**Kick-off: sealed 24 V to 12 V DC-DC converter**

Builders of trucks, boats and machines with 24 V batteries want to run 12 V lights, radios and instruments from them. We need a sealed, fanless DC-DC converter for this. It bolts to a bulkhead, runs unattended and is replaced whole if it fails. Plan for 30,000 a year. It is a mid-priced product: cost counts, but returns from wet installations would cost us more.

**Electrical**
- Input 15 to 40 V, surviving the 58 V suppressed load dump of 24 V vehicles.
- Output 12 V within 5% at 10 A continuous, measured at the far ends of the wires.
- Total loss no more than 10 W at 24 V in and full load, wires included.
- Supply and load may share their negative. The circuit must be insulated from the housing, tested at 500 V DC.
- It must survive a shorted output, and a reversed battery behind the installer's 15 A fuse.

**Installation**
- Existing bulkheads have two M4 fixings 66 mm apart. The screws are socket heads 7 mm across, tightened with a straight key from the front.
- The unit must fit in 85 x 85 mm on the panel and stand no more than 36 mm off it, wires excluded.
- Mass without wires: 350 g at most.
- It comes with its own supply and load wires, which reach at least 1.5 m from the housing. Each must take a 50 N pull.

**Environment**
- IP67, with salt spray, washing down and constant vehicle vibration.
- Full load from -20 to 40 °C, and reduced load up to 70 °C.

Processes and suppliers are open.

**Design reasoning**

**What 120 W in a sealed box means**

At 93% efficiency the unit draws 129 W: 5.4 A at 24 V and 8.6 A at 15 V. A series regulator would burn 12 V x 10 A = 120 W, so this is a switching step-down converter. The shared negative saves a transformer.

The 10 W loss limit includes the wires, so I size those first. Going out and back at 1.8 m a wire is 3.6 m. In 1.65 mm² copper (AWG15) that is 0.038 ohm. The load pair loses 3.8 W and the supply pair 1.1 W. I estimate 4.3 W for the electronics, which makes about 9 W. Wires of 1 mm² would lose 8 W, which makes 12 W in all and breaks the limit.

**Resin instead of a lid**

A lid with a gasket would allow repair. But if a housing at 65 °C is dipped in water at 10 °C, its air pressure falls by 16%, or 16 kPa, on top of the 10 kPa of a metre of water. The gasket and four wire seals would have to hold that for years.

I fill the housing with filled epoxy instead. It leaves almost no air to breathe, carries heat from the choke and capacitors, holds them against vibration and grips the wires. The price is that a potted unit can't be repaired, which the brief accepts.

**Width from the bolts, area from the fins**

With 7 mm heads at 66 mm centres, 59 mm remains between the heads. The body is 58 mm wide at its foot, on a 3 mm flange 74 mm square.

A plain box of 85 x 58 x 36 mm has about 0.015 m² of open surface, enough for a rise near 28 K at 10 W/m²K. But it swallows some 120 cm³ of resin. With 200 g of resin, 100 g of aluminium and 60 g of contents it passes 350 g.

So the housing is smaller and has thirteen fins, counting the end walls. They stand 6.7 mm above the roof at a pitch of 5.9 mm, with gaps of about 4 mm. Eight run down both sides and flare out to the flange. The surface comes to about 0.025 m². At 7 W/m²K, allowing for the narrow gaps, 4.3 W gives a rise of 25 K, or 65 °C at full load in 40 °C air.

The middle three fins stop on the roof, which leaves a recess over each 5 mm bolt hole for a straight key. Behind each hole the foot of the wall is cut tight, so that the head lies flat.

**The board hangs under the roof**

With the board near the panel and its parts facing the fins, the transistors' heat would have to climb through some 13 mm of resin. Straight up over 14 x 18 mm, at 0.8 W/mK, that is 64 K/W.

I turn the board over and screw it close under the roof, with its parts towards the panel. A silicone pad of 14 x 18 mm (3 W/mK) joins its bare back to a raised seat by the two power transistors. The gap is 1.2 mm, so the pad adds 1.6 K/W. Even the whole 4.3 W would cost only 7 K there, plus the drop through the board itself. The pad is 1.5 mm thick when free, a nominal squeeze of 20%.

The height adds up from the panel: 1.5 mm recess, 3.9 mm of resin, 12 mm of choke, 1 mm of choke base, 1.6 mm of board, 2.5 mm of space, 2.5 mm of roof, 6.7 mm of fin and 0.3 mm of pad. That makes 32 mm.

**The choke**

The converter switches at 200 kHz. Sixteen turns on a 23 mm powder ring of permeability 90 give about 17 µH, and I expect 11 µH at full load. At 40 V in, the ripple is 12 V x 0.7 / (11 µH x 200 kHz) = 3.8 A, so the peak is 11.9 A. I plan to limit the output current near 14 A.

Four 1 mm strands in parallel give 3.1 mm² of copper, at 3.2 A/mm². A fibre disc 1 mm thick keeps the turns off the board's copper.

**A casting made in one pull**

An extruded profile would give cheap fins, but needs two sealed end plates. At 30,000 a year a die-cast housing in aluminium A380 pays for its tool, and has one opening.

Its walls, fins and bosses are drafted along one pull, square to the panel. The wire notch is open at the rim, so it needs no slide. Walls and roof are about 2.5 mm, which keeps the metal even.

Six round pads each bridge two fins and give the ejector pins somewhere to push. Four stand over the board bosses. There the roof and boss are only 5 mm thick, but the screw holes go 8 mm deep; the pads leave 4 mm of metal over them, so they stay blind. The boss faces, seat and threads all face the opening and are machined in one set-up. Powder coat protects the outside from salt.

**Where the wires leave**

A moulded neoprene grommet fills the notch. Its lips pinch the 2.5 mm wall by 0.2 mm, and its neck is 0.5 mm oversize on each side. The four holes are 2.6 mm for 3.1 mm wires. It only has to dam the liquid resin, and ends 1.2 mm above the resin's level during the pour. Afterwards the resin seals and takes the pull: 50 N over 10 mm of wire is 50 / (3.14 x 3.1 x 10) = 0.5 MPa at its skin.

**Bought and cut parts**

I buy the wire, the components and four ISO 7045 M3 x 6 screws, which enter 4.4 mm of thread. The pad, choke base and polyester label are die-cut.

**Building it**

1. Cast, machine and coat the housing.
2. Populate the board. Wind the choke, glue it to its base and the base to the board, and solder its tails.
3. Thread the wires through the grommet, solder them and test, because nothing can be repaired after the pour.
4. Stand the housing on its six pads and stick the thermal pad to the seat.
5. Lower the board while the grommet slides into its notch, and drive the screws.
6. Check the insulation, pour the resin and cure it.
7. Run at full load and apply the label.

**Check against the brief**

- Size: met, 76 x 74 x 32 mm with the grommet's lip, within 85 x 85 x 36 mm.
- Mass: met, under 300 g of the allowed 350 g: 122 g of aluminium, 95 g of resin and some 60 g of contents.
- Fixings: met, 66 mm apart, with the screws within 0.25 mm of the middle of their 5 mm holes, where the heads lie flat. The buyer has yet to say how far existing fixings stray; if further, the body must be narrower. A 9 mm washer doesn't fit, because the wall is 4 mm from the bolt's axis.
- Wire length: met, about 1.77 m free against 1.5 m.
- Output: to be tested. Set to 12.15 V, it should give 11.77 V at the wire ends, after 0.38 V lost in the load wires.
- Loss: to be tested, about 9 W expected.
- Input range, load dump, reversed battery and shorted output: to be tested. A clamp diode conducts on reversal and blows the fuse. The current limit may spread from 11 to nearly 18 A between units, so choke and wires must be worked out at 18 A, or the spread narrowed.
- Full load from -20 to 40 °C and reduced load at 70 °C: to be tested. A thermistor should stop the unit near 105 °C.
- 500 V insulation: to be tested. The board's edge is 2.0 mm from the wall, the choke's tails end 1.5 mm from the roof, and the squeezed pad is 1.2 mm thick.
- IP67, salt spray, washing down, vibration and the 50 N pull: to be tested. The choke, the live part nearest the surface, has 3.9 mm of resin over it.
- Price: not costed. The processes suit 30,000 a year.

Two more weak spots remain. Only 1.0 to 1.5 mm of flange lies outside each bolt hole. Its strength under preload and vibration is to be calculated before release; the 85 mm limit leaves room to widen it. The board can also bow between its screws, so the pad's real squeeze will be under 20%. That bow needs a sum too, and a screw nearer the seat if contact suffers.

design.py (build123d, millimetres) builds the pieces and their assembly, and ends with product, the parts list, where each made piece names the folder of its shop programs. Its other words: bodies: what moves as one, the first standing still; joins: how the copies of a body hold; order: each copy with the way it comes from, and how far; stands: false if it is held, hung or bolted down; mounted: what a wall, door or bench holds; in_place: wound, tied or threaded where it sits; yearly: how many are made in a year; spec: the ratings, loads, sizes and flows of such a product; tools: tool points with their payload; harnesses: wires and cables with their ends, holds and runs, cut to length.

FILE: design.py
"""Sealed 24 V to 12 V, 10 A step-down converter, potted in a finned die-cast case."""
from functools import cache
from math import cos, radians, sin, tan

from build123d import *


# Case, outside
SIDE, HEIGHT = 74, 32
FLANGE_T, FLANGE_R = 3, 3.5
BODY_W, ROOF_Z, SHOULDER_R = 58, 25, 1.5
FIN_Z, FIN_PITCH, FIN_TIP, FIN_R = 31.7, 5.9, 1.8, 4
SHORT_FINS, LONG_FINS = (-1, 0, 1), (-5, -4, -3, -2, 2, 3, 4, 5)  # in pitches from the middle
SHORT_FIN_W, END_WALL_W = 56.5, 65.5
FIN_DRAFT, WALL_DRAFT, END_FLARE, FIN_FLARE = 1, 1.25, 2.5, 10
FOOT_R, ROOT_R, EDGE_R = 1, 0.8, 0.8
EJECTOR_D, EJECTOR_DRAFT = 5.2, 2
OUTER_EJECTOR_X, OUTER_EJECTOR_Y, INNER_EJECTOR_X = 4.5 * FIN_PITCH, 19, 2.5 * FIN_PITCH  # each pad bridges two fins
BOLT_D, BOLT_SPAN = 5, 66  # for two M4 screws, ISO 4762
LEDGE_W, LEDGE_R = 18, 0.3  # behind each hole the wall's foot is tight, so that the 7 mm head lies flat

# Case, inside
WALL, TUB_R, TUB_DRAFT = 2.5, 3, 1.5
BOSS_D, BOSS_Z, BOSS_DRAFT = 7, 20, 6
SCREW_D, SCREW_L, THREAD_PITCH, THREAD_L, DRILL_L = 3, 6, 0.5, 7, 8  # M3, ISO 261
HEAD_D, HEAD_H, HEAD_R, CROSS = 5.6, 2.4, 1.3, (2.8, 0.7, 1.5)  # ISO 7045
SEAT_AT, SEAT_SIZE, SEAT_R = (6.5, -6), (14, 18), 2  # thermal seat over the MOSFETs
NOTCH_W, NOTCH_H, NOTCH_R, NOTCH_DRAFT = 29, 14.5, 1.5, 3

# Grommet and leads
GROMMET_W, GROMMET_H, GROMMET_R, GROMMET_Z = 33, 16.5, 1, 0.3
OUTER_LIP, RIM_R = 2, 0.4
INNER_LIP, LIP_SQUEEZE, SIDE_SQUEEZE = 1.5, 0.2, 0.5
RAMP_W, RAMP_H = 0.7, 1.2  # leads the inner lip over the wall
LEAD_PITCH, LEAD_Z = 6.6, 7.5
LEAD_HOLE, LEAD_IN = 2.6, 0.5  # grips an AWG15 lead, 3.1 across
LEAD_L, LEAD_INSIDE, LEAD_STRIPPED = 1800, 19.6, 6
HANK_AT, HANK_R, HANK_ARC, HANK_LAY = (182, -42), 67.5, (-90, 1140), 3.4  # the spare length lies coiled

# Board, choke, pad, resin and label
BOARD_SIZE, BOARD_T, BOARD_R, BOARD_HOLE = (64, 48), 1.6, 2, 3.2
LEAD_PAD_X, LEAD_PAD_HOLE = -22.4, 2.15
CHOKE_AT, CORE_OD, CORE_ID, CORE_H, CORE_R = (17.5, 3.5), 23, 14, 7.6, 1.2
TURNS, STRANDS, MAGNET_WIRE, BUILD, TURN_GAP = 16, 4, 1, 2.2, 2
TAIL_D, TAIL_L, TAIL_SPAN, TAIL_HOLE = 2.4, 3.6, 25.6, 2.7  # the strands, twisted and tinned
BASE_D, BASE_T = 20.5, 1  # carries the choke and keeps its turns off the copper
PAD_T, PAD_SQUEEZE = 1.5, 0.3
RESIN_Z = 1.5
LABEL_SIZE, LABEL_T, LABEL_R = (50, 35), 0.1, 2

# The board's parts. A package is its length, width and height, a part its package, x, y and angle
PACKAGES = {"R0603": (2.5, 1, 0.6), "R0805": (2.9, 1.4, 0.8), "R2512": (7.2, 3.4, 1.3), "C0603": (2.5, 1, 0.8),
            "C0805": (2.9, 1.5, 1.2), "C1210": (4.1, 2.7, 2), "SMC": (10.1, 6.3, 2.7), "SOD323": (2.8, 1.5, 1.2),
            "SOT23": (3.4, 3.1, 1.2), "SON8": (6.7, 5.2, 1), "HTSSOP20": (7.3, 6.6, 1.2), "can": (12.8, 10.5, 1.4)}
CAN_D, CAN_H = 10.1, 12.6
PARTS = {
    "D1": ("SMC", -28.2, -6.6, 270), "D2": ("SOD323", -3.3, -1.8, 270), "U1": ("HTSSOP20", -11.5, -2, 0),
    "Q1": ("SON8", 1, -8, 90), "Q2": ("SON8", 1, -0.6, 90), "Q3": ("SOT23", -9.5, -7.6, 180),
    "C1": ("can", -10, -16.6, 90), "C2": ("can", 12, -16.6, 90), "C3": ("C1210", -0.7, -14.2, 90),
    "C4": ("C1210", 2.7, -14.2, 90), "C5": ("C0805", -5.5, -4.275, 90), "C6": ("can", -14.5, 16.3, 90),
    "C7": ("can", -3.3, 16.3, 90), "C8": ("C1210", 4.1, 16, 90), "C9": ("C0603", -13.2, -6.5, 0),
    "C10": ("C0805", -5.5, -0.7, 270), "C11": ("C0603", -12.5, 2.6, 0), "C12": ("C0603", -17.7, -2.2, 180),
    "C13": ("C0603", -16.9, 5, 270), "C14": ("C0603", -16.1, 2.6, 0), "C15": ("C0603", -17.7, -7, 180),
    "R1": ("R0805", -3.3, -5.225, 90), "R2": ("R2512", -2.6, 5.1, 180), "R3": ("R0603", -17.7, -3.8, 180),
    "R4": ("R0603", -17.7, -0.6, 180), "R5": ("R0603", -17.7, 1, 0), "R6": ("R0603", -18.5, 5, 270),
    "R7": ("R0603", -3.6, -7.9, 0), "R8": ("R0603", -17.7, -8.6, 0), "R9": ("R0603", -17.7, -5.4, 180),
    "R10": ("R0603", -15.3, 5, 270), "R11": ("R0603", -6.2, -7.9, 270),
}

BOSSES = [(i * OUTER_EJECTOR_X, j * OUTER_EJECTOR_Y) for i, j in ((-1, -1), (1, -1), (1, 1), (-1, 1))]
EJECTORS = [*BOSSES, (-INNER_EJECTOR_X, 0), (INNER_EJECTOR_X, 0)]
CEILING_Z = ROOF_Z - WALL
SEAT_Z = BOSS_Z + PAD_T - PAD_SQUEEZE
PARTS_Z = BOSS_Z - BOARD_T
TAILS = [(0, TAIL_SPAN / 2), (0, -TAIL_SPAN / 2)]
LEAD_YS = [(i - 1.5) * LEAD_PITCH for i in range(4)]
STANDING = (Align.CENTER, Align.MIN)
UPRIGHT = (Align.CENTER, Align.CENTER, Align.MIN)
HANGING = (Align.CENTER, Align.CENTER, Align.MAX)


def lean(height, angle):
    return height * tan(radians(angle))


def level(shapes, z):
    return shapes.filter_by_position(Axis.Z, z - 0.01, z + 0.01)


def fin(width, flare, outer_draft=FIN_DRAFT, rounded=()):
    """A tapered fin about x = 0. rounded: the faces (0 is -x, -1 is +x) whose rims are rounded."""
    half = FIN_TIP / 2
    with BuildPart() as plate:
        with BuildSketch(Plane.YZ) as outline:
            Trapezoid(width, FIN_Z, 90 - flare, align=STANDING)
            fillet(outline.vertices().group_by(Axis.Y)[-1], FIN_R)
        extrude(amount=FIN_PITCH, both=True)
        with BuildSketch(Plane.XZ):
            Polygon((-half - lean(FIN_Z, FIN_DRAFT), 0), (half + lean(FIN_Z, outer_draft), 0),
                    (half, FIN_Z), (-half, FIN_Z), align=None)
        extrude(amount=SIDE, both=True, mode=Mode.INTERSECT)
        if rounded:
            faces = plate.faces().sort_by(Axis.X)
            fillet([e for i in rounded for e in faces[i].edges() if e.center().Z > 1], EDGE_R)
    return plate.part


@cache
def finned_block():
    """The outside of the case."""
    end_x = SIDE / 2 - lean(FIN_Z, WALL_DRAFT)
    end_wall = Pos(end_x - FIN_TIP / 2, 0) * fin(END_WALL_W, END_FLARE, WALL_DRAFT, rounded=[0])
    long_fin, short_fin = fin(SIDE, FIN_FLARE), fin(SHORT_FIN_W, WALL_DRAFT, rounded=[0, -1])
    with BuildPart() as block:
        # Flange and body
        with BuildSketch(Plane.YZ):
            Trapezoid(SIDE, FLANGE_T, 90 - FIN_FLARE, align=STANDING)
            Trapezoid(BODY_W, ROOF_Z, 90 - FIN_DRAFT, align=STANDING)
        extrude(amount=SIDE, both=True)
        with BuildSketch(Plane.XZ):
            Trapezoid(SIDE, FIN_Z, 90 - WALL_DRAFT, align=STANDING)
        extrude(amount=SIDE, both=True, mode=Mode.INTERSECT)
        fillet(level(block.edges(), FLANGE_T / 2), FLANGE_R)
        fillet(level(block.edges().filter_by(Axis.X), ROOF_Z), SHOULDER_R)
        fillet(level(block.edges().filter_by(Axis.X), FLANGE_T).sort_by(Axis.Y)[1:3], FOOT_R)
        # Thirteen fins, the end walls among them
        add([end_wall, end_wall.rotate(Axis.Z, 180),
             *[Pos(i * FIN_PITCH, 0) * long_fin for i in LONG_FINS],
             *[Pos(i * FIN_PITCH, 0) * short_fin for i in SHORT_FINS]])
        # Each blend runs on down the sides and along the flange
        fillet(level(block.edges().filter_by(Axis.Y), ROOF_Z), ROOT_R)
        sharp = [end_x] + [i * FIN_PITCH + side * FIN_TIP / 2 for i in LONG_FINS for side in (-1, 1)]
        fillet([e for e in level(block.edges().filter_by(Axis.Y), FIN_Z)
                if any(abs(abs(e.center().X) - x) < 0.01 for x in sharp)], EDGE_R)
        # Flat ledges for the two screw heads
        with BuildSketch(Plane.YZ) as ledges:
            with Locations((0, FLANGE_T)):
                Rectangle(BOLT_SPAN, 2 * FOOT_R, align=STANDING)
            Trapezoid(BODY_W, ROOF_Z, 90 - FIN_DRAFT, align=STANDING, mode=Mode.SUBTRACT)
            fillet(ledges.vertices().group_by(Axis.Y)[0].sort_by(Axis.X)[1:3], LEDGE_R)
        extrude(amount=LEDGE_W / 2, both=True, mode=Mode.SUBTRACT)
        # Six ejector pads
        rise = HEIGHT - CEILING_Z
        with Locations((0, 0, CEILING_Z)), Locations(*EJECTORS):
            Cone(EJECTOR_D / 2 + lean(rise, EJECTOR_DRAFT), EJECTOR_D / 2, rise, rotation=(0, 0, 90), align=UPRIGHT)
    return block.part


@cache
def tub(stock=0):
    """The room inside the case, round the bosses and the seat. stock: metal left on these for milling."""
    with BuildPart() as room:
        with BuildSketch():
            RectangleRounded(SIDE - 2 * WALL, BODY_W - 2 * WALL, TUB_R)
        extrude(amount=CEILING_Z, taper=TUB_DRAFT)
        with BuildSketch(Plane.XY.offset(BOSS_Z - stock)):
            with Locations(*BOSSES):
                Circle(BOSS_D / 2 - lean(stock, BOSS_DRAFT))
        extrude(amount=2 * WALL, taper=-BOSS_DRAFT, mode=Mode.SUBTRACT)
        with BuildSketch(Plane.XY.offset(SEAT_Z - stock)):
            with Locations(SEAT_AT):
                less = lean(stock, BOSS_DRAFT)
                RectangleRounded(SEAT_SIZE[0] - 2 * less, SEAT_SIZE[1] - 2 * less, SEAT_R - less)
        extrude(amount=2 * WALL, taper=-BOSS_DRAFT, mode=Mode.SUBTRACT)
        fillet(level(room.edges(), CEILING_Z), ROOT_R)
    return room.part


def notch_outline(wider=0):
    """The notch in the end wall, which the grommet's neck fills."""
    with BuildSketch() as outline:
        Trapezoid(NOTCH_W + 2 * wider, NOTCH_H, 90 - NOTCH_DRAFT, align=STANDING)
        fillet(outline.vertices().group_by(Axis.Y)[-1], NOTCH_R)
    return outline.sketch


def notch():
    with BuildPart() as plug:
        with BuildSketch(Plane.YZ.offset(-SIDE / 2)):
            add(notch_outline())
        extrude(amount=2 * WALL, both=True)
    return plug.part


def make_case():
    with BuildPart() as case:
        add(finned_block())
        add([tub(), notch()], mode=Mode.SUBTRACT)
        # Mounting holes, clear for M4
        with GridLocations(0, BOLT_SPAN, 1, 2):
            Cylinder(BOLT_D / 2, 2 * FLANGE_T, align=UPRIGHT, mode=Mode.SUBTRACT)
        # Tapped holes for the board
        core_r = (SCREW_D - THREAD_PITCH) / 2
        with Locations((0, 0, BOSS_Z)), Locations(*BOSSES):
            Cylinder(SCREW_D / 2, THREAD_L, align=UPRIGHT, mode=Mode.SUBTRACT)
            Cylinder(core_r, DRILL_L, align=UPRIGHT, mode=Mode.SUBTRACT)
    return case.part


def make_grommet():
    """x = 0 lies on the outside of the end wall; the leads run along x."""
    groove = WALL - LIP_SQUEEZE
    with BuildPart() as grommet:
        for start, lip in ((-OUTER_LIP, OUTER_LIP), (groove, INNER_LIP + LIP_SQUEEZE)):
            with BuildSketch(Plane.YZ.offset(start)) as face:
                Rectangle(GROMMET_W, GROMMET_H, align=STANDING)
                fillet(face.vertices().group_by(Axis.Y)[-1], GROMMET_R)
            extrude(amount=lip)
        fillet(grommet.edges().group_by(Axis.X)[0].sort_by(Axis.Z)[1:], RIM_R)
        with BuildSketch(Plane.XZ):
            Polygon((groove, GROMMET_H - RAMP_H), (groove + RAMP_W, GROMMET_H), (groove, GROMMET_H), align=None)
        extrude(amount=GROMMET_W, both=True, mode=Mode.SUBTRACT)
        with BuildSketch(Plane.YZ):
            with Locations((0, -GROMMET_Z)):
                add(notch_outline(SIDE_SQUEEZE))
            Rectangle(GROMMET_W, GROMMET_H, align=STANDING, mode=Mode.INTERSECT)
        extrude(amount=WALL)
        with Locations(Plane.YZ.offset(-OUTER_LIP).reverse()), Locations((0, GROMMET_Z - LEAD_Z)):
            with GridLocations(LEAD_PITCH, 0, 4, 1):
                CounterSinkHole(LEAD_HOLE / 2, LEAD_HOLE / 2 + LEAD_IN, counter_sink_angle=90)
    return grommet.part


def make_board():
    """The bare board, parts side up. It lies upside down in the case, so its y is the case's -y."""
    with BuildPart() as board:
        with BuildSketch():
            RectangleRounded(*BOARD_SIZE, BOARD_R)
            with Locations(*BOSSES):
                Circle(BOARD_HOLE / 2, mode=Mode.SUBTRACT)
            with Locations(*[(LEAD_PAD_X, y) for y in LEAD_YS]):
                Circle(LEAD_PAD_HOLE / 2, mode=Mode.SUBTRACT)
            with Locations((CHOKE_AT[0], -CHOKE_AT[1])), Locations(*TAILS):
                Circle(TAIL_HOLE / 2, mode=Mode.SUBTRACT)
        extrude(amount=BOARD_T)
    return board.part


def make_choke_core():
    """z = 0 is the underside of its winding."""
    with BuildPart() as core:
        with BuildSketch(Plane.XZ):
            with Locations(((CORE_OD + CORE_ID) / 4, BUILD + CORE_H / 2)):
                RectangleRounded((CORE_OD - CORE_ID) / 2, CORE_H, CORE_R)
        revolve(axis=Axis.Z)
    return core.part


def make_choke_winding():
    """The room that the turns fill round the core, with a tail on each side."""
    with BuildPart() as winding:
        with BuildSketch(Plane.XZ):
            with Locations(((CORE_OD + CORE_ID) / 4, BUILD + CORE_H / 2)):
                RectangleRounded((CORE_OD - CORE_ID) / 2 + 2 * BUILD, CORE_H + 2 * BUILD, CORE_R + BUILD)
                RectangleRounded((CORE_OD - CORE_ID) / 2, CORE_H, CORE_R, mode=Mode.SUBTRACT)
        revolve(axis=Axis.Z)
        with Locations((0, 0, -TAIL_L)), Locations(*TAILS):
            Cylinder(TAIL_D / 2, TAIL_L + BUILD + CORE_H / 2, align=UPRIGHT)
        # The turns part at the start, and let the resin in
        with Locations((0, (CORE_OD + CORE_ID) / 4, CORE_H + 2 * BUILD)):
            Box(TURN_GAP, TURN_GAP, BUILD + CORE_R, align=HANGING, mode=Mode.SUBTRACT)
    return winding.part


def make_choke_base():
    with BuildPart() as base:
        Cylinder(BASE_D / 2, BASE_T, align=UPRIGHT)
    return base.part


def make_thermal_pad():
    with BuildPart() as pad:
        with BuildSketch():
            RectangleRounded(*SEAT_SIZE, SEAT_R)
        extrude(amount=PAD_T)
    return pad.part


def make_screw():
    """ISO 7045 M3 pan head, cross recess."""
    with BuildPart() as screw:
        Cylinder(HEAD_D / 2, HEAD_H, align=UPRIGHT)
        fillet(screw.edges().sort_by(Axis.Z)[-1], HEAD_R)
        Cylinder(SCREW_D / 2, SCREW_L, align=HANGING)
        with Locations((0, 0, HEAD_H)), PolarLocations(0, 2, angular_range=180):
            Box(*CROSS, align=HANGING, mode=Mode.SUBTRACT)
    return screw.part


def make_label():
    with BuildPart() as label:
        with BuildSketch():
            RectangleRounded(*LABEL_SIZE, LABEL_R)
        extrude(amount=LABEL_T)
    return label.part


GROMMET_PLACE = Location((-SIDE / 2, 0, GROMMET_Z), (0, WALL_DRAFT, 0))
BOARD_PLACE = Location((0, 0, BOSS_Z), (180, 0, 0))
BASE_PLACE = Location((*CHOKE_AT, PARTS_Z - BASE_T))
CHOKE_PLACE = BASE_PLACE * Rot(180, 0, 0)
PAD_PLACE = Location((*SEAT_AT, BOSS_Z))
SCREW_PLACES = [Location((*boss, PARTS_Z), (180, 0, 0)) for boss in BOSSES]


def make_potting():
    """The resin, poured with the case on its fins to just under the rim."""
    with BuildPart() as resin:
        add(tub())
        split(bisect_by=Plane.XY.offset(RESIN_Z))
        with BuildSketch(Plane.XY.offset(PARTS_Z)):
            RectangleRounded(*BOARD_SIZE, BOARD_R)
        extrude(amount=BOARD_T, mode=Mode.SUBTRACT)
        for package, x, y, angle in PARTS.values():
            with Locations(Location((x, y, PARTS_Z), (0, 0, angle))):
                Box(*PACKAGES[package], align=HANGING, mode=Mode.SUBTRACT)
                if package == "can":
                    Cylinder(CAN_D / 2, CAN_H, align=HANGING, mode=Mode.SUBTRACT)
        add([GROMMET_PLACE * make_grommet(), PAD_PLACE * make_thermal_pad(), BASE_PLACE * make_choke_base(),
             CHOKE_PLACE * make_choke_winding(), CHOKE_PLACE * make_choke_core(),
             *[place * make_screw() for place in SCREW_PLACES]], mode=Mode.SUBTRACT)
    return resin.part


def lead(name, net, pad, colour, amps, layer, front, back):
    """One lead: from the board through the grommet, round the front of the case, through the hank and back behind it.
    layer: its place in the hank's bundle of two by two, outward and upward."""
    y, free, hank = LEAD_YS[pad - 1], LEAD_L - LEAD_INSIDE - LEAD_STRIPPED, []
    for angle in range(HANK_ARC[0], HANK_ARC[1] + 1, 30):  # a flat spiral, whose end climbs out over its turns
        radius = HANK_R + HANK_LAY * (layer[0] - 2 * (angle - HANK_ARC[0]) / 360)
        climb = max(0, 2 - (HANK_ARC[1] - angle) / 45)
        hank.append((HANK_AT[0] + radius * cos(radians(angle)), HANK_AT[1] + radius * sin(radians(angle)),
                     HANK_LAY * (0.5 + layer[1] + climb)))
    grip = ((WALL - SIDE) / 2, y, LEAD_Z)
    way = Spline(grip, (grip[0] - 2 * WALL, y, LEAD_Z), *front, *hank, *back)
    along = [way @ (s / way.length) for s in (*range(12, int(free) - 8, 8), free)]
    *points, tip = [[round(v, 1) for v in (p.X, p.Y, max(p.Z, HANK_LAY / 2))] for p in along]
    return {"name": name, "after": "Grommet-1",
            "ends": {"board": {"board": "Board-1", "ref": f"J{pad}", "out": [0, 0, -1]},
                     "tip": {"by": "open", "at": tip, "out": list(-(way % (free / way.length)))}},
            "holds": {"grommet": {"by": "Grommet-1", "at": grip, "along": [-1, 0, 0]}},
            # Outside the grommet the lead is only laid by hand, and nothing holds its shape
            "runs": [["board", LEAD_INSIDE, "grommet"], {"via": ["grommet", free, *points, "tip"], "dressed": True}],
            "wires": [[net, "board.1", "tip.1", f"AWG15 {colour}", amps]]}


if __name__ == "__main__":
    screw = make_screw()
    assembly = Compound(children=[
        Location() * make_case(),  # Case-1
        GROMMET_PLACE * make_grommet(),  # Grommet-1
        BOARD_PLACE * make_board(),  # Board-1
        CHOKE_PLACE * make_choke_core(),  # Choke core-1
        CHOKE_PLACE * make_choke_winding(),  # Choke winding-1
        BASE_PLACE * make_choke_base(),  # Choke base-1
        PAD_PLACE * make_thermal_pad(),  # Thermal pad-1
        *[place * screw for place in SCREW_PLACES],  # Screw
        Location() * make_potting(),  # Potting-1
        Location((0, 0, RESIN_Z - LABEL_T)) * make_label(),  # Label-1
    ])

product = {
    "name": "IP67 finned DC-DC converter, 24 V to 12 V, 10 A",
    "yearly": 30000,
    "pieces": {
        "Case": {"folder": "case", "material": "aluminium A380", "finish": "#25b4dc paint"},
        "Grommet": {"folder": "grommet", "material": "rubber CR", "finish": "black rubber"},
        "Board": {"folder": "board", "material": "FR4", "finish": "green plastic"},
        # The core is iron-silicon-aluminium powder under a coat of epoxy
        "Choke core": {"folder": "choke_core", "material": "powder core iron", "finish": "black plastic"},
        "Choke winding": {"folder": "choke_winding", "material": "copper winding", "finish": "copper"},
        "Choke base": {"folder": "choke_base", "material": "vulcanised fibre", "finish": "grey plastic"},
        # Pad and resin carry a mineral filler that conducts heat
        "Thermal pad": {"folder": "thermal_pad", "material": "silicone", "finish": "grey rubber"},
        "Screw": {"bought": f"ISO7045 M{SCREW_D}x{SCREW_L}"},
        "Potting": {"folder": "potting", "material": "cast epoxy", "finish": "black plastic"},
        "Label": {"folder": "label", "material": "polyester film", "finish": "white plastic"},
    },
    "bodies": {"frame": ["Case-1"]},
    "joins": [
        ["Choke winding-1", "Choke core-1", "linked"],  # wound tight through the ring
        ["Choke winding-1", "Choke base-1", "glue"],
        ["Choke base-1", "Board-1", "glue"],
        ["Choke winding-1", "Board-1", "solder"],
        ["Thermal pad-1", "Case-1", "glue"],  # self-adhesive on this side
        # Pushed home in an open notch: its two lips pinch the wall on three edges, and its neck is tight at both sides
        ["Grommet-1", "Case-1", "clamp"],
        ["Potting-1", "Case-1", "glue"],
        ["Potting-1", "Grommet-1", "glue"],
        ["Potting-1", "Board-1", "glue"],
        ["Potting-1", "Choke winding-1", "glue"],
        ["Label-1", "Potting-1", "glue"],
    ],
    "harnesses": [
        lead("Input plus lead", "VIN", 1, "red", 8.6, (1, 1),
             [(-54, -11, 7.5), (-70, -16, 8), (-81, -27, 9), (-85, -43, 10), (-80, -57, 11), (-68, -73, 10), (-49, -91, 6),
              (-27, -96, 4), (0, -94, 2), (60, -96, 2), (130, -107, 4)],
             [(182, 13, 16), (156, 22, 13), (135, 30, 7), (106, 49, 5), (80, 61, 2), (20, 66, 2), (-20, 66, 2)]),
        lead("Input minus lead", "GND", 2, "black", 8.6, (1, 0),
             [(-52, -4, 7), (-66, -10, 6), (-76, -20, 5), (-81, -36, 6.5), (-75, -50, 8), (-64, -63, 8), (-48, -75, 6),
              (-22, -81, 4), (10, -85, 2), (60, -91, 2), (130, -104, 2)],
             [(188, 17, 8.5), (174, 38, 6), (155, 55, 3), (124, 67, 2), (100, 73, 2), (20, 80, 2), (-20, 80, 2)]),
        lead("Output minus lead", "GND", 3, "black", 10, (0, 0),
             [(-53, 3, 7), (-69, -4, 6), (-79, -15, 5), (-83, -29, 3), (-76, -43, 5), (-60, -55, 5), (-38, -68, 5),
              (-15, -73, 4), (17, -78, 2), (60, -86, 2), (130, -100, 2)],
             [(180, 8, 9), (155, 21, 9), (135, 32, 3), (106, 47, 2), (80, 55, 2), (20, 59, 2), (-40, 59, 2)]),
        lead("Output plus lead", "VOUT", 4, "yellow", 10, (0, 1),
             [(-55, 8, 7), (-72, -2, 6), (-83, -12, 4), (-87, -28, 2), (-81, -42, 2), (-66, -54, 2), (-47, -59, 2),
              (-27, -64, 2), (22, -74, 2), (60, -82, 2), (130, -97, 4)],
             [(182, 13, 12), (165, 30, 9), (148, 44, 3), (118, 60, 2), (90, 67, 2), (20, 73, 2), (-40, 73, 2)]),
    ],
    "order": [
        {"group": "choke", "steps": [
            {"put": ["Choke core-1"]},
            {"put": ["Choke winding-1"], "in_place": "wound"},
            {"put": ["Choke base-1"], "from": [0, 0, 1], "travel": 10}]},
        {"group": "circuit", "steps": [
            {"put": ["Board-1"]},
            {"put": ["@choke"], "from": [0, 0, -1], "travel": 20},
            {"put": ["Grommet-1"], "from": [-1, 0, 0], "travel": 20}]},
        {"put": ["Case-1"]},
        {"put": ["Thermal pad-1"], "from": [0, 0, -1], "travel": 30},
        {"put": ["@circuit"], "from": [0, 0, -1], "travel": 30},
        {"put": ["Screw-1", "Screw-2", "Screw-3", "Screw-4"], "from": [0, 0, -1], "travel": 35},
        {"put": ["Potting-1"], "in_place": "poured"},
        {"put": ["Label-1"], "from": [0, 0, -1], "travel": 70},
    ],
    "stands": False, "mounted": ["Case-1"],
    # volts is the nominal input, amps the output, and ka what the installer's 15 A fuse breaks;
    # watts_lost counts the leads, and grams and size leave them out
    "spec": {"volts": 24, "amps": 10, "watts": 120, "watts_lost": 9, "hz": 0, "ka": 1, "cooling": "AN", "ip": "IP67", "grams": 300,
             "size": [SIDE + OUTER_LIP, SIDE, HEIGHT], "mates": [["Case-1", f"holes {BOLT_SPAN}"]],
             "swap": {"pull": [0, 0, 1], "grip": "Case-1", "live": False, "tools": True}},
}
